# Cat6 keystone jack with 110 punch-down terminals

## Who needs it
Installers end fixed four-pair cable in wall plates and blank patch panels. They want a cheap, unshielded jack that is wired with the 110 tool they already carry.

## What it must fit
- **Panel:** keystone opening 14.7 x 19.3 mm, 1.5 to 1.9 mm thick. Nose 14.5 x 16.0 mm, within 0.1.
- **Plug:** 8P8C (RJ45) to IEC 60603-7. Cavity 11.9 x 6.8 mm, latch slots 6.3 and 4.06 mm wide, all within 0.1. Catch 2.4 mm behind the face; behind the catch, at least 6.0 mm for the plug's body and 8.3 mm for its nose.
- **Contacts:** eight at 1.02 mm, 1 N or more each, 13 to 24 degrees when mated.
- **Wire:** 22 to 26 AWG, copper 0.40 to 0.64 mm.
- **Dust cap:** clips over the terminals; supplied separately.

## Targets
- At most 35 mm long, 18.5 mm wide and 24 mm high, over everything.
- Near-end crosstalk loss 54 dB at 100 MHz and 46 dB at 250 MHz. It must be correctable after first samples without new moulds or metal tools.
- 1.5 A a contact; 1,000 V proof.
- 750 plug insertions; 200 wire changes.
- Tool blow of 100 N, on a bench and sometimes in the panel. Cable pull of 50 N.
- Released from behind by one finger, under 30 N, without tools.
- Indoors, -10 to 60 C. Moulded parts in flame class V-0.
- Several body colours; wire colour code readable at the terminals.

## Making
- 2,000,000 a year, at a low price.
- We mould and assemble connectors. Our moulds take outside slides but no lifters inside a cavity, and nobody adjusts contacts by hand.

The designer's answer:

Sizes are in mm. Distances run forward from the rear end and heights up from the tray's underside.

## Decisions

**1. Loads that shape the jack.** The tool strikes down with 100 N on one terminal, the cable pulls back with 50 N, and a plug presses eight springs at once. Crosstalk is the hardest target. Contacts 3 and 6 straddle 4 and 5, so the plug itself couples 3 to 4 and 5 to 6.

**2. Two rows of four terminals, facing up, behind the plug.**
- A single row of eight at the 3.8 pitch takes 30.4. With the 15 from the terminal block to the face, the jack would be 45 long against a limit of 35.
- Terminals facing the rear would give a jack of about 25, and would take a blow in the panel better. But their board would stand behind the plug cavity, and each spring's foot would run at least 3 further before any correction could start.
- I choose upright rows, so the tray must make up for the weaker support in a panel. The cable lies between the rows in a channel 5 wide.

**3. A circuit board joins springs to terminals.** One metal piece per path would save 16 solder joints. Its crosstalk would be fixed by the press tool, though, and the brief wants it correctable. On a four-layer board, copper plates couple 3 to 5 and 4 to 6 against the plug's error, and a second stage at the terminals takes back the excess. New artwork changes both. The board is FR4, 1.0 thick, with a tongue 11.2 wide that runs under the plug, so the springs' tails stand beneath its blades.

**4. Two rows of spring holes.** Holes of 0.7 in one row at 1.02 would leave 0.32 between them, which is too little for two solder rings and a gap. Rows 0.9 apart leave 0.66. This gives two spring shapes, four of each.

**5. Springs of 0.5 phosphor bronze wire.**
- The arm rises to the rear at 24.5 degrees, and a nominal plug presses it to about 20.
- A comb in the cavity holds the tips down by 5 degrees, so they start with a preload.
- A nominal blade is estimated to meet 1.3 N, about 6.6 behind the nose. That is 8.6 N mm over a section modulus of 0.0123 mm³, or 700 MPa, so the wire must be spring temper. The blade that presses deepest adds to that; how much has to be worked out.
- At 1.5 A the wire carries 7.6 A/mm².

**6. A separate contact holder.** It could be one moulding with the terminal block. But the holder grips springs right beside their solder joints and wants glass-filled PBT, while the block's lips must flex and want polycarbonate. Each groove grips the wire at 0.46 and then widens to 0.65, so the foot can bend. A screen at the holder's rear closes the opening behind the comb to wire clippings.

**7. Slotted forks for the wires.**
- The fork is 0.4 phosphor bronze with a slot of 0.32, which is 0.08 under the thinnest copper.
- The wire sits about 3.7 above the slot's root. A plain cantilever 1.25 deep gives 17 N at 0.04 spread a side. Short tines also flex in shear and at the root, so I count on about 12 N.
- The thickest wire spreads each tine by 0.16. The block's groove backs the tines after about 0.1.
- The fork's shoulders pass the blow to the board: 100 N over 0.76 mm² is 130 MPa, of the 400 or so that FR4 bears flatwise. The board's edges rest on housing ledges, with about 0.55 of overlap a side.

**8. The housing is the frame and the panel clip.**
- Two fixed lugs, 1.3 high, hook over one edge of the opening. A moulded latch snaps over the other. Rounded ears stop the jack from going through.
- The latch arm is 11.6 wide and about 1.6 thick. Released at its ridge, 10.6 from the root, it needs about 18 N to move the barb by the 1.1 that clears the opening's edge.
- A rib stops the arm after about 1.05 at the panel's back. Even then the lugs still hook over by about 0.6 in a 19.3 opening.

**9. Plug catch without a lifter.** The shoulders that catch the plug face the rear. A window runs from them through the back wall, so a straight core forms them. The comb's front face stops the plug 6.5 behind the catch.

**10. Snaps hold the insert.** Block, board and holder slide in as one. Two side snaps catch the housing's walls by about 0.4 over a height of 2.0. The cable's 50 N over 1.7 mm² is 30 MPa.

## Making

- **Housing:** ABS V0, injection moulded, the only piece that changes colour. The halves open along the plug's axis, with slides below and at both sides. The deep cores have 0.5 degrees of draft, but those of the plug cavity and the catch's window have 0.25; the nose's flanks and the slot for the plug's lever have none.
- **Terminal block:** PC V0, moulded with a pull along the posts and a small slide for each snap. A notch in the ledge lets steel reach under the dust cap's catch.
- **Contact holder:** PBT-GF30 V0, straight pull, with grooves and pegs along it.
- **Forks:** 16,000,000 a year from a progressive die, then tinned. They are not tumbled, because the slot's edges must stay sharp.
- **Springs:** bent from wire with every bend in one plane, then plated with nickel and gold.
- **Board:** bought, drilled, plated and routed in panels.
- **Label:** PET film 0.1 thick, die-cut, carrying the wire colour code.

## Assembly

1. Press eight springs down into the holder, and eight forks up into the block.
2. Set the holder on the board by its two pegs, then the block. The forks' pointed tails find their holes.
3. Solder the 16 tails from below, point by point.
4. Slide the insert into the housing from the rear until it snaps. The comb's flared slots gather the spring tips.
5. Wrap the label round the sides and rear.
6. Test continuity, wire order and proof voltage.

## Check against the brief

| Target | Verdict |
|---|---|
| Panel 14.7 x 19.3, 1.5 to 1.9 thick | Met: 2.0 between ears and lugs |
| Nose 14.5 x 16.0 | Met at the face. Behind it the nose deepens to 16.6 at the panel, well inside the opening. Whether the 16.0 holds there too has to be asked of the buyer |
| Plug cavity and slots within 0.1 | Met, except that the mouth's width has no tolerance left and must drop to about 11.95: 12.0 x 6.85 at the mouth and 11.91 x 6.76 at the back; slots 6.35 to 6.25 and 4.06 wide. A mouth 6.95 high with a 6.42 slot would be 0.05 and 0.02 over. At 0.5 degrees of draft, a mouth of 6.85 would end 0.04 too low at the back, so the core has half of that; it may release less easily |
| Catch; room behind it | Met: 2.4; 6.5 for the body, 8.4 for the nose |
| 1 N a contact | To be tested; estimate 1.05 N on the lowest blade |
| 13 to 24 degrees | About 20 nominal; to be tested over the range of plugs |
| Wire 22 to 26 AWG | To be tested; the thickest wire sets the tines slightly. What that leaves of the 0.08 grip on the thinnest has to be worked out; longer tines would set less |
| Dust cap | Catches provided; fit to be tested |
| 35 x 18.5 x 24 | Met: 31.3 x 16.5 x 21.6, with label, lugs and barbs |
| Crosstalk | Missed on present estimates: up to 7 dB short at first, 0.3 to 3 dB after trimming. Samples on a network analyser must settle it. The springs' path from the plug's blades to the board must get shorter; by how much has to be worked out. That stiffens the springs, so the wire's stress, already 700 MPa, and the 1 N on the lowest blade must be worked out again |
| Correctable without new tools | Missed on those estimates: new board artwork needs no moulds or metal tools, but falls short. Whether it corrects enough with the shorter path is to be tested |
| 1.5 A; 1,000 V | To be tested; 0.52 of air between springs |
| 750 insertions; 200 wire changes | To be tested |
| 100 N blow | On a bench, to be tested. Missed in a panel: the tray may sag 0.8 and yield locally at the collar, so the instructions call for a bench or palm block. The tray's walls and their joint with the collar must be stiffened to take it; by how much has to be worked out, and the walls must still spread for the snaps |
| 50 N cable pull | To be tested |
| Release under 30 N | Met by calculation, 18 N. The latch root sees about 41 MPa, about ABS's yield, and about 50 when pressed to the rib. The arm must be redrawn thinner or longer to stay below yield, then tested over repeated releases |
| V-0; -10 to 60 C | V-0 not shown: a grade's class holds only down to a listed thickness, so grades listed at the thinnest walls of housing, block and holder must be found; temperature to be tested |
| Colours and wire code | Colours met by the housing. The label's sides have room for the code; its print is to be tested for legibility |
| 2,000,000 a year; low price | Not costed. That and the capacity for 32,000,000 solder joints a year have to be worked out |

The model that follows doesn't yet have the shorter contact path, the stiffer tray, the new latch arm or the narrower mouth. All hold up its release, because each changes a mould. The board's copper isn't drawn yet either.

design.py (build123d, millimetres) builds the pieces and their assembly, and ends with product, the parts list, where each made piece names the folder of its shop programs. Its other words: bodies: what moves as one, the first standing still; joins: how the copies of a body hold; flexible: thin and springy; order: each copy with the way it comes from, and how far; show: about six seconds of the product at work; stands: false if it is held, hung or bolted down; mounted: what a wall, door or bench holds; part_of: the larger machine; limbs: a latch, tab or flap that bends as part of its piece; yearly: how many are made in a year; spec: the ratings, loads, sizes and flows of such a product; tools: tool points with their payload.

FILE: design.py
"""Cat6 keystone jack with 110 punch-down terminals. The plug enters at +y; y = 0 is the rear, z = 0 the tray's underside."""
from math import cos, radians, sin, tan

from build123d import *


DRAFT, WALL, EDGE_R, CORE_R, MARK_DEPTH = 0.5, 1.1, 0.2, 0.3, 0.05
PLAY, STEP = 0.15, 0.05  # between moulded pieces; between neighbouring faces of one
LEAN = tan(radians(DRAFT))

# Housing: nose, collar and panel catches
FACE_W, FACE_H, FACE_Y, ROOF = 14.5, 16, 31.2, 19.4  # keystone face
BELLY, CHIN_Y, SEAM_X = 2.85, 26, 6.5
COLLAR_X, COLLAR_Y, COLLAR_T, EAR_R, EAR_Z = 8.2, 16.9, 2, 2.3, (5, 17.3)
PANEL_BACK = COLLAR_Y + COLLAR_T + EAR_R
PANEL_FRONT = PANEL_BACK + 2  # keystone opening 14.7 x 19.3 in a panel 1.5 to 1.9 thick
LUG_X, LUG_H, LUG_FLAT, LUG_L = (0.9, 6.3), 1.3, 0.4, 1.8
LATCH_X, BARB, BARB_FLAT, BARB_END = 5.8, 0.9, 0.2, 24.5
LATCH_ROOT, LATCH_TIP, LATCH_LEAD, LATCH_TOP, LATCH_R = 10, 25.8, 1.1, (1.55, 1.4), 0.4
LATCH_SET, LATCH_SWING, BARB_X = 0.3, 5.3, 3  # the arm stands out by its set, so that it presses on the panel
RIB_X, RIB_Z, RELIEF_Y, RELIEF_Z = 1.5, 2.4, 24.5, 3.25

# Housing: tray and rear opening
TRAY_X, TRAY_TOP, TRAY_R, CORNER_R = 8.15, 11.3, 0.9, 0.3
TRAY_IN, FLOOR = 6.9, 1.2  # behind the label
SEAT_X, SUMP_Z, SUMP_X, SUMP_END = 6.1, 3.85, 4.6, 24.3
OPEN_X, OPEN_TOP, OPEN_DEPTH, OPEN_SLOPE = 7.35, 18.75, 0.8, 30
BAY_X, CEILING, BACK_Y, CORING_X, CORING_Z = 6.2, 18.3, 19.2, (4.3, 6.1), 16.8
EJECTOR_D, EJECTOR_X, EJECTOR_Z, ROOF_MARK_D, ROOF_MARK_Y = 2.4, 4.5, 14.8, 0.9, 18.6

# Plug cavity to IEC 60603-7 (RJ45), sizes at the mouth
PORT_W, PORT_H, PORT_Z, PORT_DRAFT = 12, 6.85, 8.65, DRAFT / 2  # within 0.1 from the mouth to the back
KEY_W, KEY_TOP, LEVER_W = 6.35, 17.1, 4.06
CATCH_Y, STOP_Y, PORT_END, KEY_END = FACE_Y - 2.4, FACE_Y - 8.9, FACE_Y - 10.8, FACE_Y - 10.9
PINS = {n: (n - 4.5) * 1.02 for n in range(1, 9)}
COMB_X, COMB_H, COMB_L, COMB_SLOT, COMB_FLANK, STOP_X, STOP_H = 4.05, 1.4, 1, 0.8, 86, 5.2, 1.4
TUNNEL_X, TUNNEL_Z, TUNNEL_END, HATCH_X, HATCH_TOP, HOOD_Y, HOOD_Z = 5.95, (4.75, 7.6), 30.1, 4.3, 9, 28.9, 7.8

# Terminal block, 110 type
BLOCK_L, LEDGE_TOP, POST_TOP, POST_X = 16.2, 12.7, 17.9, (3.1, 7.45)
CHANNEL_X, CHANNEL_Z, ROW_X, SLOT_PITCH = 2.5, 8.7, 5.2, 3.8
SLOTS = [BLOCK_L / 2 + (k - 1.5) * SLOT_PITCH for k in range(4)]
POSTS = [y + SLOT_PITCH / 2 for y in SLOTS[:3]]
SLOT_W, SLOT_FLOOR, GROOVE = 1.4, 12.9, (0.6, 2.6)
LIP_T, LIP_GAP, LIP_TOP, LIP_LEAD = 0.6, (0.7, 0.8), 17, 0.4
CAP_CATCH_W, CAP_CATCH_H, CAP_CATCH_Z = 0.9, 0.4, 16
NOTCH_X, NOTCH_W, POST_MARK, POST_MARK_OFF = 7.2, (1.7, 2.2), (1.4, 0.8), 1.2
BODY_X, SKIRT_T = 6.8, 1.15
SNAP_H, SNAP_L, SNAP_FLAT, SNAP_Y, SNAP_Z = 0.5, 1.8, 0.4, 2.5, (7.6, 9.6)

# Board
BOARD_Z, BOARD_T, BOARD_X, BOARD_Y, BOARD_R = 4.85, 1, 6.65, (1.35, 16.4), 0.5
BOARD_TOP = BOARD_Z + BOARD_T
TONGUE_X, TONGUE_END = 5.6, 25.6
LONG_ROW, SHORT_ROW = 22.3, 23.2  # under the plug's blades: a short way to the compensation, little moment on the solder
SPRING_HOLE, FORK_HOLE, TAIL_OUT = 0.7, 1, 0.5
SPRING_AT = {n: (x, LONG_ROW if n % 2 else SHORT_ROW) for n, x in PINS.items()}
PEG_D, PEG_HOLE, PEG_AT = 0.9, 1, ((-4.6, 20.6), (4.6, 20.6))
FORK_AT = {n: (side * ROW_X, y) for side, row in ((-1, (4, 5, 2, 1)), (1, (3, 6, 7, 8))) for n, y in zip(row, SLOTS)}

# Terminal fork for 22 to 26 AWG, heights from the board's top
FORK_T, FORK_H, FORK_SLOT, FORK_ROOT, FORK_R = 0.4, 10.15, 0.32, 4, 0.15  # the tines pinch 26 AWG with 12 N, 22 AWG with 35 N
FORK_W, TAPER_Z = (3.2, 2.35, 2.2), (4.7, 7)  # wide at the root, under the wire and at the tips, where the block's groove backs them
MOUTH_W, MOUTH_H, TAIL_W, TAIL_POINT = 1.3, 1, 0.7, 0.4
WING_W, WING_Z = 3.5, (1.6, 3)

# The terminal's room in the block, as sections (x, z, width, length), and round its solder joint
POCKET_X, SOLDER_ROOM = 4.6, (1.7, 0.5)
POCKET = [(POCKET_X, BOARD_TOP, 1.9, 2.6), (POCKET_X, 11, 1.8, 2.5), (ROW_X, 12.4, 0.45, 2.45)]
SEAT = [(ROW_X, 0, 0.9, 3.45), (ROW_X, BOARD_TOP, 0.8, 3.35), (ROW_X, 7, 0.52, 3.32), (ROW_X, 10.8, 0.45, 3.25), (ROW_X, SLOT_FLOOR, 0.42, 2.5)]

# Spring contact and its holder
WIRE = 0.5  # spring temper; the stock size next to the 0.45 to 0.495 that IEC 60603-7 prefers
BEND_R, NOSE_Y, NOSE_Z = 1, 28.6, 6.4
FOOT_SLOPE, ARM_SLOPE, ARM_L = 20, 24.5, 8.1
PRELOAD, DIP = 5, 4.5  # degrees by which the comb, and then a plug, press the arm down: 1.3 N, and 1 N on the lowest blade
NOSE_BEND, TAIL_BEND = 180 - ARM_SLOPE + FOOT_SLOPE, 90 + FOOT_SLOPE
ARM_Y, ARM_Z = NOSE_Y + BEND_R * sin(radians(ARM_SLOPE)), NOSE_Z + BEND_R * cos(radians(ARM_SLOPE))
COMB_TOP = ARM_Z + ARM_L * sin(radians(ARM_SLOPE)) + WIRE / 2 * cos(radians(ARM_SLOPE))
HOLDER_X, HOLDER_Y, HOLDER_TOP, RAIL_W, TOE_LEAD, STAND_OFF = 5.8, (BACK_Y + PLAY, 27), 7.45, 1.2, (0.6, 0.2), 0.4
GROOVE_W, GRIP_W, GRIP_L = 0.65, 0.46, 1.3

# Label
LABEL_T, LABEL_Z, LABEL_END, LABEL_R, LABEL_NOTCH_X = 0.1, 1.1, 16.5, 0.8, 2.8


def across(y):
    """The plane across the jack at y. It faces the rear."""
    return Plane.XZ.offset(-y)


def span(u0, u1, v0, v1, mode=Mode.ADD):
    """A rectangle between its edges."""
    with Locations(((u0 + u1) / 2, (v0 + v1) / 2)):
        Rectangle(u1 - u0, v1 - v0, mode=mode)


def band(x, v0, v1):
    """A rectangle from -x to x."""
    span(-x, x, v0, v1)


def symmetric(*side):
    """A polygon from its right side, listed upward."""
    Polygon(*side, *[(-u, v) for u, v in reversed(side)], align=None)


def plug_room():
    """The RJ45 cavity: the plug's body, its latch and nose, and the slot for the latch's lever."""
    with BuildPart() as room:
        with BuildSketch(across(FACE_Y)):
            band(PORT_W / 2, PORT_Z, PORT_Z + PORT_H)
        extrude(amount=FACE_Y - PORT_END, taper=PORT_DRAFT)
        with BuildSketch(across(FACE_Y)):
            band(KEY_W / 2, PORT_Z + WALL, KEY_TOP)
        extrude(amount=FACE_Y - KEY_END, taper=PORT_DRAFT)
        with BuildSketch(across(FACE_Y)):
            band(LEVER_W / 2, PORT_Z + PORT_H, CEILING)
        extrude(amount=FACE_Y - CATCH_Y)
        with BuildSketch(across(KEY_END)):  # the comb stands out from the back wall and stops the plug
            band(STOP_X, PORT_Z, COMB_TOP + STOP_H)
        extrude(amount=KEY_END - STOP_Y, taper=DRAFT, mode=Mode.SUBTRACT)
    return room.part


def make_housing():
    nose_l = FACE_Y - COLLAR_Y
    rise = nose_l * LEAN
    port = plug_room()
    with BuildPart() as housing:
        # Collar with its four ears, and the nose, whose flanks are parallel to pass the panel's opening
        with BuildSketch(Plane.YZ):
            span(COLLAR_Y, COLLAR_Y + COLLAR_T, 0, ROOF + 1)
            with Locations([(COLLAR_Y + COLLAR_T, z) for z in EAR_Z]):
                Circle(EAR_R)
        extrude(amount=FACE_W, both=True)
        with BuildSketch(across(COLLAR_Y)):
            band(COLLAR_X, BELLY, ROOF + rise)
        extrude(amount=-nose_l, taper=DRAFT, mode=Mode.INTERSECT)
        with BuildPart() as nose:
            with BuildSketch(Plane.YZ):
                chin = (CHIN_Y, BELLY + (CHIN_Y - COLLAR_Y) * LEAN)
                Polygon((COLLAR_Y, BELLY), chin, (FACE_Y, ROOF - FACE_H), (FACE_Y, ROOF), (COLLAR_Y, ROOF + rise), align=None)
            extrude(amount=FACE_W / 2, both=True)
            fillet(nose.edges().group_by(Axis.Z)[-2], 2 * EDGE_R)
            fillet(nose.faces().sort_by(Axis.Y)[-1].edges(), EDGE_R)

        # Roof: it falls to the rear between two seams, behind the fixed lugs
        with BuildSketch(Plane.YZ):
            with Locations((0, ROOF)):
                Polygon((COLLAR_Y, 0), (PANEL_FRONT, (PANEL_FRONT - COLLAR_Y) * LEAN), (PANEL_FRONT, 1), (COLLAR_Y, 1), align=None)
        extrude(amount=SEAM_X, both=True, mode=Mode.SUBTRACT)
        with BuildSketch(Plane.YZ.offset(LUG_X[0]), Plane.YZ.offset(-LUG_X[1])):
            with Locations((PANEL_FRONT, ROOF)):
                Polygon((0, 0), (LUG_L, 0), (LUG_FLAT, LUG_H), (0, LUG_H), align=None)
        extrude(amount=LUG_X[1] - LUG_X[0])
        with Locations((0, ROOF_MARK_Y, ROOF)):  # round tool mark
            Cylinder(ROOF_MARK_D / 2, MARK_DEPTH, mode=Mode.SUBTRACT)

        # Tray
        with BuildPart() as tray:
            with BuildSketch():
                band(TRAY_X, 0, COLLAR_Y)
            extrude(amount=TRAY_TOP - PLAY)
            fillet(tray.edges().filter_by(Axis.Y).group_by(Axis.Z)[0], TRAY_R)
            fillet(tray.faces().sort_by(Axis.Y)[0].edges().sort_by(Axis.Z)[:-1], CORNER_R)
        with BuildSketch(Plane.XY.offset(BOARD_Z)):
            Trapezoid(2 * TRAY_IN, COLLAR_Y, 90 - DRAFT, align=(Align.CENTER, Align.MIN))
        extrude(amount=TRAY_TOP, mode=Mode.SUBTRACT)
        for x, z, end in ((TRAY_IN, FLOOR, BOARD_Y[0]), (SEAT_X, FLOOR, LATCH_ROOT - WALL), (SEAT_X, SUMP_Z, COLLAR_Y), (SUMP_X, SUMP_Z, SUMP_END)):
            with BuildSketch(across(0)):  # room for the block's skirt and the solder tails
                band(x, z, BOARD_TOP)
            extrude(amount=-end, taper=DRAFT, mode=Mode.SUBTRACT)
        with BuildSketch(Plane.YZ):  # windows for the block's snaps, where the side walls spread at their open end
            span(SNAP_Y - SNAP_L / 2 - STEP, SNAP_Y + SNAP_L / 2 + PLAY, SNAP_Z[0] - PLAY, SNAP_Z[1] + PLAY)
        extrude(amount=TRAY_X, both=True, mode=Mode.SUBTRACT)

        # Panel latch: an arm in a recess of the tray, two barbs, and a ridge that bears on the panel's back
        with BuildSketch(across(COLLAR_Y)):
            band(LATCH_X + WALL, -BARB, BELLY)
        extrude(amount=COLLAR_Y - LATCH_ROOT, taper=DRAFT, mode=Mode.SUBTRACT)
        with BuildSketch(Plane.YZ):  # the tip leads in well above the panel's edge as the jack swings about its lugs
            Polygon((LATCH_ROOT, 0), (PANEL_FRONT, -LATCH_SET), (BARB_END, -LATCH_SET), (LATCH_TIP, LATCH_LEAD),
                    (LATCH_TIP, LATCH_TOP[1]), (LATCH_ROOT, LATCH_TOP[0]), align=None)
        extrude(amount=LATCH_X, both=True)
        fillet(housing.edges().filter_by(Axis.X).sort_by_distance((0, LATCH_ROOT, LATCH_TOP[0]))[0], LATCH_R)
        with BuildSketch(Plane.YZ.offset(BARB_X), Plane.YZ.offset(-LATCH_X)):
            Polygon((PANEL_FRONT, 0), (PANEL_FRONT, -BARB), (PANEL_FRONT + BARB_FLAT, -BARB), (BARB_END, -LATCH_SET), align=None)
        extrude(amount=LATCH_X - BARB_X)
        with BuildSketch():
            band(BARB_X, PANEL_BACK - WALL, PANEL_BACK)
        extrude(amount=-BARB)
        with BuildSketch(across(LATCH_ROOT)):  # a rib stops the latch while the lugs still hook over the panel by half
            band(RIB_X, RIB_Z, BELLY + WALL / 2)
        extrude(amount=LATCH_ROOT - PANEL_BACK, taper=DRAFT)
        with BuildSketch(across(FACE_Y)):  # room for the tip
            band(LATCH_X + 2 * PLAY, LATCH_TOP[0] + WALL, RELIEF_Z)
        extrude(amount=FACE_Y - RELIEF_Y, taper=DRAFT, mode=Mode.SUBTRACT)

        # Rear opening and its back wall
        with BuildSketch(across(COLLAR_Y)):  # the rim slopes in to a full wall
            band(OPEN_X, TRAY_TOP, OPEN_TOP)
        extrude(amount=-OPEN_DEPTH, taper=OPEN_SLOPE, mode=Mode.SUBTRACT)
        with BuildSketch(across(COLLAR_Y)):  # a small step in the rim, as wide as the window
            band(KEY_W / 2, CORING_Z, OPEN_TOP + 2 * STEP)
        extrude(amount=-OPEN_DEPTH, taper=OPEN_SLOPE, mode=Mode.SUBTRACT)
        with BuildSketch(across(COLLAR_Y)):
            band(BAY_X, TUNNEL_Z[0] - STEP, CEILING + STEP)
        extrude(amount=COLLAR_Y - BACK_Y, taper=DRAFT, mode=Mode.SUBTRACT)
        with BuildSketch(across(BACK_Y)):  # the window whose far end is the plug's catch
            band(KEY_W / 2, CORING_Z, CEILING)
        extrude(amount=BACK_Y - CATCH_Y, taper=PORT_DRAFT, mode=Mode.SUBTRACT)
        with BuildSketch(across(BACK_Y)) as coring:
            span(*CORING_X, CORING_Z, CEILING)
            fillet(coring.vertices(), CORE_R)
            mirror(about=Plane.YZ)
        extrude(amount=BACK_Y - TUNNEL_END, taper=DRAFT, mode=Mode.SUBTRACT)
        with BuildSketch(across(BACK_Y)):  # ejector marks
            with Locations((-EJECTOR_X, EJECTOR_Z), (EJECTOR_X, EJECTOR_Z)):
                Circle(EJECTOR_D / 2)
        extrude(amount=-MARK_DEPTH, mode=Mode.SUBTRACT)

        # Tunnel for the board's tongue and the holder; the springs rise through a hatch, their noses under a hood
        with BuildSketch(across(BACK_Y)):
            band(TUNNEL_X, *TUNNEL_Z)
        extrude(amount=BACK_Y - TUNNEL_END, taper=DRAFT, mode=Mode.SUBTRACT)
        with BuildSketch(across(BACK_Y)):
            band(HATCH_X, BOARD_TOP, HATCH_TOP)
        extrude(amount=BACK_Y - HOOD_Y, taper=DRAFT, mode=Mode.SUBTRACT)
        with BuildSketch(Plane.YZ):
            Polygon((HOOD_Y, HOOD_Z), (HOOD_Y, NOSE_Z), (TUNNEL_END, NOSE_Z + BEND_R), align=None)
        extrude(amount=COMB_X, both=True, mode=Mode.SUBTRACT)

        # Plug cavity, and the comb whose flared slots gather and guide the springs' tips
        add(port, mode=Mode.SUBTRACT)
        with BuildSketch(across(BACK_Y)):
            band(COMB_X + 2 * STEP, PORT_Z, COMB_TOP + STEP)
        extrude(amount=BACK_Y - STOP_Y + COMB_L, taper=DRAFT, mode=Mode.SUBTRACT)
        with BuildSketch(across(STOP_Y - COMB_L)):
            band(COMB_X, PORT_Z, COMB_TOP - COMB_H)
            with Locations([(x, COMB_TOP - COMB_H) for x in PINS.values()]):
                Trapezoid(COMB_SLOT, COMB_H, COMB_FLANK, align=(Align.CENTER, Align.MIN))
        extrude(amount=-COMB_L, taper=DRAFT, mode=Mode.SUBTRACT)
    return housing.part


def core_pin(sections):
    """The room of a core that runs straight from each rectangle to the next."""
    with BuildPart() as pin:
        for x, z, width, length in sections:
            with BuildSketch(Plane(origin=(x, 0, z))):
                Rectangle(width, length)
        loft(ruled=True)
    return pin.part


def make_block():
    """The right half, then its mirror image."""
    inner, outer = POST_X
    forks = [(ROW_X, y) for y in SLOTS]
    cores = [core_pin(POCKET), core_pin(SEAT)]
    with BuildPart() as block:
        # Body with its rear skirt, ledges and posts
        with BuildSketch(Plane.XY.offset(TRAY_TOP)):
            Trapezoid(2 * BODY_X, BLOCK_L, 90 - DRAFT, align=(Align.CENTER, Align.MIN))
        extrude(amount=FLOOR + 2 * PLAY - TRAY_TOP, taper=DRAFT)
        with BuildSketch(Plane.YZ):
            Polygon((SKIRT_T - BOARD_TOP * LEAN, 0), (BLOCK_L, 0), (BLOCK_L, BOARD_TOP), (SKIRT_T, BOARD_TOP), align=None)
        extrude(amount=TRAY_X, both=True, mode=Mode.SUBTRACT)
        with BuildSketch(Plane.XY.offset(TRAY_TOP)) as ledge:
            band(TRAY_X, 0, BLOCK_L)
            fillet(ledge.vertices(), CORNER_R)
        extrude(amount=LEDGE_TOP - TRAY_TOP)
        with BuildSketch(Plane.XY.offset(LEDGE_TOP)) as posts:
            span(inner, outer, 0, BLOCK_L)
            fillet(posts.vertices(), EDGE_R)
        extrude(amount=POST_TOP - LEDGE_TOP, taper=DRAFT)

        # Cable channel, and the hollow under it
        with BuildSketch(Plane.XY.offset(LEDGE_TOP)):
            band(CHANNEL_X, -1, BLOCK_L + 1)
        extrude(amount=CHANNEL_Z - LEDGE_TOP, taper=DRAFT, mode=Mode.SUBTRACT)
        with BuildSketch(Plane.XY.offset(BOARD_TOP)) as hollow:
            band(CHANNEL_X, SKIRT_T, BLOCK_L - WALL)
            fillet(hollow.vertices(), CORE_R)
        extrude(amount=CHANNEL_Z - WALL - BOARD_TOP, taper=DRAFT, mode=Mode.SUBTRACT)

        # Wire slots: room for the tool, grooves for the fork, and lips that grip the insulation
        with BuildSketch(Plane.XY.offset(POST_TOP)):
            with Locations([((inner + outer) / 2, y) for y in SLOTS]):
                Rectangle(outer - inner - 2 * LIP_T, SLOT_W)
            with Locations(forks):
                Rectangle(*GROOVE)
        extrude(amount=SLOT_FLOOR - POST_TOP, taper=DRAFT, mode=Mode.SUBTRACT)
        with BuildSketch(Plane.YZ):
            with Locations([(y, 0) for y in SLOTS]):
                symmetric((LIP_GAP[0] / 2, SLOT_FLOOR), (LIP_GAP[1] / 2, LIP_TOP - LIP_LEAD),
                          (SLOT_W / 2 - (POST_TOP - LIP_TOP) * LEAN, LIP_TOP), (SLOT_W / 2, POST_TOP))
        extrude(amount=TRAY_X, mode=Mode.SUBTRACT)

        # Pockets from below, clear of the solder; a funnel leads the tines in, and the barbs bite into a flared seat
        with BuildSketch(Plane.XY.offset(BOARD_TOP)):
            with Locations(forks):
                Circle(SOLDER_ROOM[0] / 2)
        extrude(amount=SOLDER_ROOM[1], mode=Mode.SUBTRACT)
        with Locations([(0, y) for y in SLOTS]):
            add(cores, mode=Mode.SUBTRACT)

        # The second post has a catch for the dust cap, over a notch in the ledge
        with BuildSketch(across(POSTS[0])):
            Polygon((NOTCH_X - STEP, TRAY_TOP), (NOTCH_X, CAP_CATCH_Z), (TRAY_X, CAP_CATCH_Z), (TRAY_X, TRAY_TOP), align=None)
        extrude(amount=NOTCH_W[0] / 2, both=True, mode=Mode.SUBTRACT)
        with BuildSketch(across(POSTS[0])):
            Polygon((NOTCH_X, CAP_CATCH_Z), (outer + CAP_CATCH_H, CAP_CATCH_Z), (outer - 2 * STEP, POST_TOP), align=None)
        extrude(amount=CAP_CATCH_W / 2, both=True)

        # The third post is set back between its lips, over a second notch
        with BuildSketch(across(POSTS[1])):
            Polygon((NOTCH_X + STEP, TRAY_TOP), (TRAY_X, TRAY_TOP), (TRAY_X, LIP_TOP), (NOTCH_X, LIP_TOP), align=None)
        extrude(amount=NOTCH_W[1] / 2, both=True, mode=Mode.SUBTRACT)
        with BuildSketch(across(POSTS[1])):
            span(NOTCH_X, TRAY_X, LIP_TOP, POST_TOP)
        extrude(amount=SLOT_PITCH / 2, both=True, mode=Mode.SUBTRACT)

        with BuildSketch(Plane.XY.offset(SNAP_Z[0])):  # snap with its ramp toward the housing
            with Locations((BODY_X, SNAP_Y - SNAP_L / 2)):
                Polygon((-2 * STEP, 0), (SNAP_H, 0), (SNAP_H, SNAP_FLAT), (-2 * STEP, SNAP_L), align=None)
        extrude(amount=SNAP_Z[1] - SNAP_Z[0])
        with BuildSketch(Plane.XY.offset(POST_TOP)):  # ejector marks
            with Locations([(ROW_X + side * POST_MARK_OFF, y) for side, y in zip((1, -1, 1), POSTS)]):
                Rectangle(*POST_MARK)
        extrude(amount=-MARK_DEPTH, mode=Mode.SUBTRACT)
        split(bisect_by=Plane.YZ)
        mirror(about=Plane.YZ)
    return block.part

def fork_outline():
    """The terminal before its slot is cut: pointed tail, shoulders, barbs, tapered tines and the V that cuts the insulation."""
    root, waist, tip = (w / 2 for w in FORK_W)
    side = [(TAIL_POINT / 2, -BOARD_T - TAIL_OUT), (TAIL_W / 2, -BOARD_T), (TAIL_W / 2, 0), (root, 0), (root, WING_Z[0] - 2 * FORK_R),
            (WING_W / 2, WING_Z[0]), (root, WING_Z[1]), (root, TAPER_Z[0]), (waist, TAPER_Z[1]), (tip, FORK_H), (MOUTH_W / 2, FORK_H)]
    return [*side, (0, FORK_H - MOUTH_H), *[(-x, y) for x, y in reversed(side)]]


def make_terminal():
    with BuildPart() as terminal:
        with BuildSketch() as blank:
            Polygon(*fork_outline(), align=None)
            fillet(blank.vertices(), FORK_R)
            with Locations((0, (FORK_ROOT + FORK_H) / 2)):
                SlotCenterToCenter(FORK_H - FORK_ROOT, FORK_SLOT, rotation=90, mode=Mode.SUBTRACT)
        extrude(amount=FORK_T / 2, both=True)
    return terminal.part

def foot_z(y):
    """Height of a spring's foot, on its centre line."""
    return NOSE_Z - BEND_R / cos(radians(FOOT_SLOPE)) + (NOSE_Y - y) * tan(radians(FOOT_SLOPE))


def spring_legs(row):
    """Straight lengths of the foot and the tail of a spring that stands in this row of holes."""
    setback = BEND_R * tan(radians(TAIL_BEND) / 2)
    foot = (NOSE_Y - BEND_R * sin(radians(FOOT_SLOPE)) - row) / cos(radians(FOOT_SLOPE))
    return foot - setback, foot_z(row) - BOARD_Z + TAIL_OUT - setback


def make_spring(row):
    """From the tip inward: the arm that the plug's blade presses lies along x, then come nose, foot and tail."""
    foot, tail = spring_legs(row)
    with BuildPart() as spring:
        with BuildLine() as path:
            line = Line((ARM_L, 0), (0, 0))
            for angle, length in ((NOSE_BEND, foot), (-TAIL_BEND, tail)):
                bend = JernArc(line @ 1, line % 1, BEND_R, angle)
                line = Line(bend @ 1, bend @ 1 + (bend % 1) * length)
        with BuildSketch(Plane.YZ.offset(ARM_L)):
            Circle(WIRE / 2)
        sweep(path=path.line)
    return spring.part


def make_long_spring():
    return make_spring(LONG_ROW)


def make_short_spring():
    return make_spring(SHORT_ROW)


def make_holder():
    rear, front = HOLDER_Y
    under = WIRE / 2 / cos(radians(FOOT_SLOPE))
    with BuildPart() as holder:
        with BuildSketch(Plane.YZ):  # it lies on the board's tongue; its toe, flush with the solder side, slides onto the tunnel's floor
            Polygon((rear, BOARD_Z), (front - TOE_LEAD[0], BOARD_Z), (front, BOARD_Z + TOE_LEAD[1]), (front, HOLDER_TOP), (rear, HOLDER_TOP), align=None)
            span(rear, TONGUE_END + PLAY, BOARD_Z, BOARD_TOP, Mode.SUBTRACT)
        extrude(amount=HOLDER_X, both=True)
        chamfer(holder.edges().filter_by(Axis.Z).group_by(Axis.Y)[-1], 2 * PLAY)
        with BuildSketch(Plane.YZ):  # between the side rails the top slopes with the feet
            Polygon(*[(y, foot_z(y) + under) for y in (LONG_ROW, front)], (front, foot_z(LONG_ROW) + under), align=None)
        extrude(amount=HOLDER_X - RAIL_W, both=True, mode=Mode.SUBTRACT)
        with BuildSketch(Plane.XY.offset(BOARD_TOP)):  # it stands clear of the solder pads
            band(HATCH_X, LONG_ROW - SPRING_HOLE, SHORT_ROW + SPRING_HOLE)
        extrude(amount=STAND_OFF, mode=Mode.SUBTRACT)
        with BuildSketch(Plane.XY.offset(BOARD_TOP)):  # a screen shuts the housing's back wall against wire clippings
            band(COMB_X - STEP, rear, rear + WALL)
        extrude(amount=COMB_TOP - PLAY - BOARD_TOP, taper=DRAFT)
        with BuildSketch(Plane.XY.offset(BOARD_TOP)):
            with Locations(*PEG_AT):
                Circle(PEG_D / 2)
        extrude(amount=PLAY - BOARD_T)
        for x, row in SPRING_AT.values():  # each groove grips its spring at the tail's bend and leaves the foot free to flex
            tail = row - GRIP_W / 2
            with BuildSketch(Plane.YZ.offset(x)):
                span(tail, tail + GRIP_L, BOARD_TOP, HOLDER_TOP)
            extrude(amount=GRIP_W / 2, both=True, mode=Mode.SUBTRACT)
            with BuildSketch(Plane.YZ.offset(x)):
                Polygon(*[(y, foot_z(y) - under) for y in (tail + GRIP_L, front)], (front, PORT_Z), (tail + GRIP_L, PORT_Z), align=None)
            extrude(amount=GROOVE_W / 2, both=True, mode=Mode.SUBTRACT)
    return holder.part


def make_board():
    with BuildPart() as board:
        with BuildSketch() as outline:
            band(BOARD_X, *BOARD_Y)
            band(TONGUE_X, BOARD_Y[1], TONGUE_END)
            fillet(outline.vertices(), BOARD_R)
            for places, hole in ((SPRING_AT.values(), SPRING_HOLE), (FORK_AT.values(), FORK_HOLE), (PEG_AT, PEG_HOLE)):
                with Locations(*places):
                    Circle(hole / 2, mode=Mode.SUBTRACT)
        extrude(amount=BOARD_T)
    return board.part


def make_label():
    with BuildPart() as label:
        with BuildSketch(Plane.XY.offset(LABEL_Z)):
            with Locations((0, LABEL_END)):
                RectangleRounded(2 * (TRAY_X + LABEL_T), 2 * (LABEL_END + LABEL_T), CORNER_R + LABEL_T)
                RectangleRounded(2 * TRAY_X, 2 * LABEL_END, CORNER_R, mode=Mode.SUBTRACT)
        extrude(amount=TRAY_TOP - LABEL_Z)
        with BuildSketch(Plane.YZ):  # both sides end in rounded corners
            with Locations((0, (LABEL_Z + TRAY_TOP) / 2)):
                RectangleRounded(2 * LABEL_END, TRAY_TOP - LABEL_Z, LABEL_R)
        extrude(amount=FACE_W, both=True, mode=Mode.INTERSECT)
        with BuildSketch(across(0)):  # notch for the cable
            Polygon((-CHANNEL_X, CHANNEL_Z), (CHANNEL_X, CHANNEL_Z), (LABEL_NOTCH_X, TRAY_TOP), (-LABEL_NOTCH_X, TRAY_TOP), align=None)
        extrude(amount=LABEL_T, mode=Mode.SUBTRACT)
    return label.part


if __name__ == "__main__":
    lift = Pos(0, 0, BARB)
    upright = Plane.YZ.location
    sloping = Rot(-ARM_SLOPE, 0, 0) * upright * Rot(0, 180, 0)
    terminal, long_spring, short_spring = make_terminal(), make_long_spring(), make_short_spring()
    assembly = Compound(children=[
        lift * make_housing(),  # Housing-1
        lift * make_block(),  # Terminal block-1
        lift * Pos(0, 0, BOARD_Z) * make_board(),  # Board-1
        lift * make_holder(),  # Contact holder-1
        *[lift * Pos(x, y, BOARD_TOP) * upright * terminal for x, y in FORK_AT.values()],  # Terminal
        *[lift * Pos(PINS[n], ARM_Y, ARM_Z) * sloping * long_spring for n in (1, 3, 5, 7)],  # Long spring
        *[lift * Pos(PINS[n], ARM_Y, ARM_Z) * sloping * short_spring for n in (2, 4, 6, 8)],  # Short spring
        lift * make_label(),  # Label-1
    ])

TERMINALS = [f"Terminal-{n}" for n in PINS]
SPRINGS = [f"{kind} spring-{n}" for n in range(1, 5) for kind in ("Long", "Short")]
CONTACTS = [f"contact {n}" for n in PINS]

product = {
    "name": "Cat6 keystone jack, 110 punch-down",
    "yearly": 2_000_000,
    "pieces": {  # the dust cap that is packed loose with the jack is left out
        "Housing": {"folder": "housing", "material": "ABS V0", "finish": "#ffcc14 plastic"},
        "Terminal block": {"folder": "block", "material": "PC V0", "finish": "#f4f3ee plastic"},
        "Board": {"folder": "board", "material": "FR4", "finish": "green plastic"},
        "Contact holder": {"folder": "holder", "material": "PBT-GF30 V0", "finish": "black plastic"},
        "Terminal": {"folder": "terminal", "material": "phosphor bronze", "finish": "tin"},
        "Long spring": {"folder": "long_spring", "material": "phosphor bronze", "finish": "gold", "flexible": True},
        "Short spring": {"folder": "short_spring", "material": "phosphor bronze", "finish": "gold", "flexible": True},
        "Label": {"folder": "label", "material": "PET", "finish": "white plastic", "flexible": True},
    },
    "bodies": {"frame": ["Housing-1"]},
    "joins": [
        ["Terminal block-1", "Housing-1", "snap"],
        ["Label-1", "Housing-1", "glue"],
        ["Label-1", "Terminal block-1", "glue"],
        *[[name, "Terminal block-1", "press"] for name in TERMINALS],
        *[[name, "Contact holder-1", "press"] for name in SPRINGS],
        *[[name, "Board-1", "solder"] for name in TERMINALS + SPRINGS],
    ],
    "limbs": [
        {"name": "latch", "of": "Housing-1", "box": [[-LATCH_X - 0.3, LATCH_ROOT, -2 * BARB], [LATCH_X + 0.3, LATCH_TIP + 0.3, LATCH_TOP[0] + LATCH_R + STEP]],
         "at": [0, LATCH_ROOT, BARB + LATCH_TOP[0] / 2], "axis": [1, 0, 0], "range": [0, LATCH_SWING]},
        *[{"name": contact, "of": spring, "box": [[0, -WIRE, -WIRE], [ARM_L + WIRE, WIRE, WIRE]],
           "at": [x, ARM_Y, BARB + ARM_Z], "axis": [1, 0, 0], "range": [0, DIP]} for contact, spring, x in zip(CONTACTS, SPRINGS, PINS.values())],
    ],
    "order": [
        {"put": ["Housing-1"]},
        {"group": "contacts", "steps": [{"put": ["Contact holder-1"]}, {"put": SPRINGS, "from": [0, 0, 1], "travel": 6}]},
        {"group": "terminals", "steps": [{"put": ["Terminal block-1"]}, {"put": TERMINALS, "from": [0, 0, -1], "travel": 15}]},
        {"group": "insert", "steps": [  # holder and block keep the 16 tails upright while they are soldered, point by point
            {"put": ["Board-1"]},
            {"put": ["@contacts"], "from": [0, 0, 1], "travel": 5},
            {"put": ["@terminals"], "from": [0, 0, 1], "travel": 10}]},
        {"put": ["@insert"], "from": [0, -1, 0], "travel": 32},
        {"put": ["Label-1"], "from": [0, -1, 0], "travel": 18},
    ],
    "show": [
        {"move": {"latch": LATCH_SWING}, "seconds": 1.5},
        {"move": {"latch": 0}, "seconds": 0.5},
        {"move": dict.fromkeys(CONTACTS, DIP), "seconds": 2},
        {"move": dict.fromkeys(CONTACTS, 0), "seconds": 2},
    ],
    "stands": False,
    "mounted": ["Housing-1"],
    "part_of": "patch panel or wall plate",
    "spec": {
        "mates": [["Housing-1", "keystone jack"], ["Housing-1", "RJ45 jack"]],
        "swap": {"pull": [0, -1, 0], "grip": "Housing-1", "release": "latch", "tools": False},  # it is tilted about its lugs first
        "amps": {"Long spring-1": 1.5, "Short spring-1": 1.5, "Terminal-1": 1.5},
        "size": [16.5, 31.3, 21.6],
        "grams": 6,
        "loads": [  # the punch-down tool's blow, and a pull on the cable
            {"on": "Terminal-1", "newtons": 100, "way": [0, 0, -1]},
            {"on": "Terminal block-1", "newtons": 50, "way": [0, -1, 0]},
        ],
    },
}
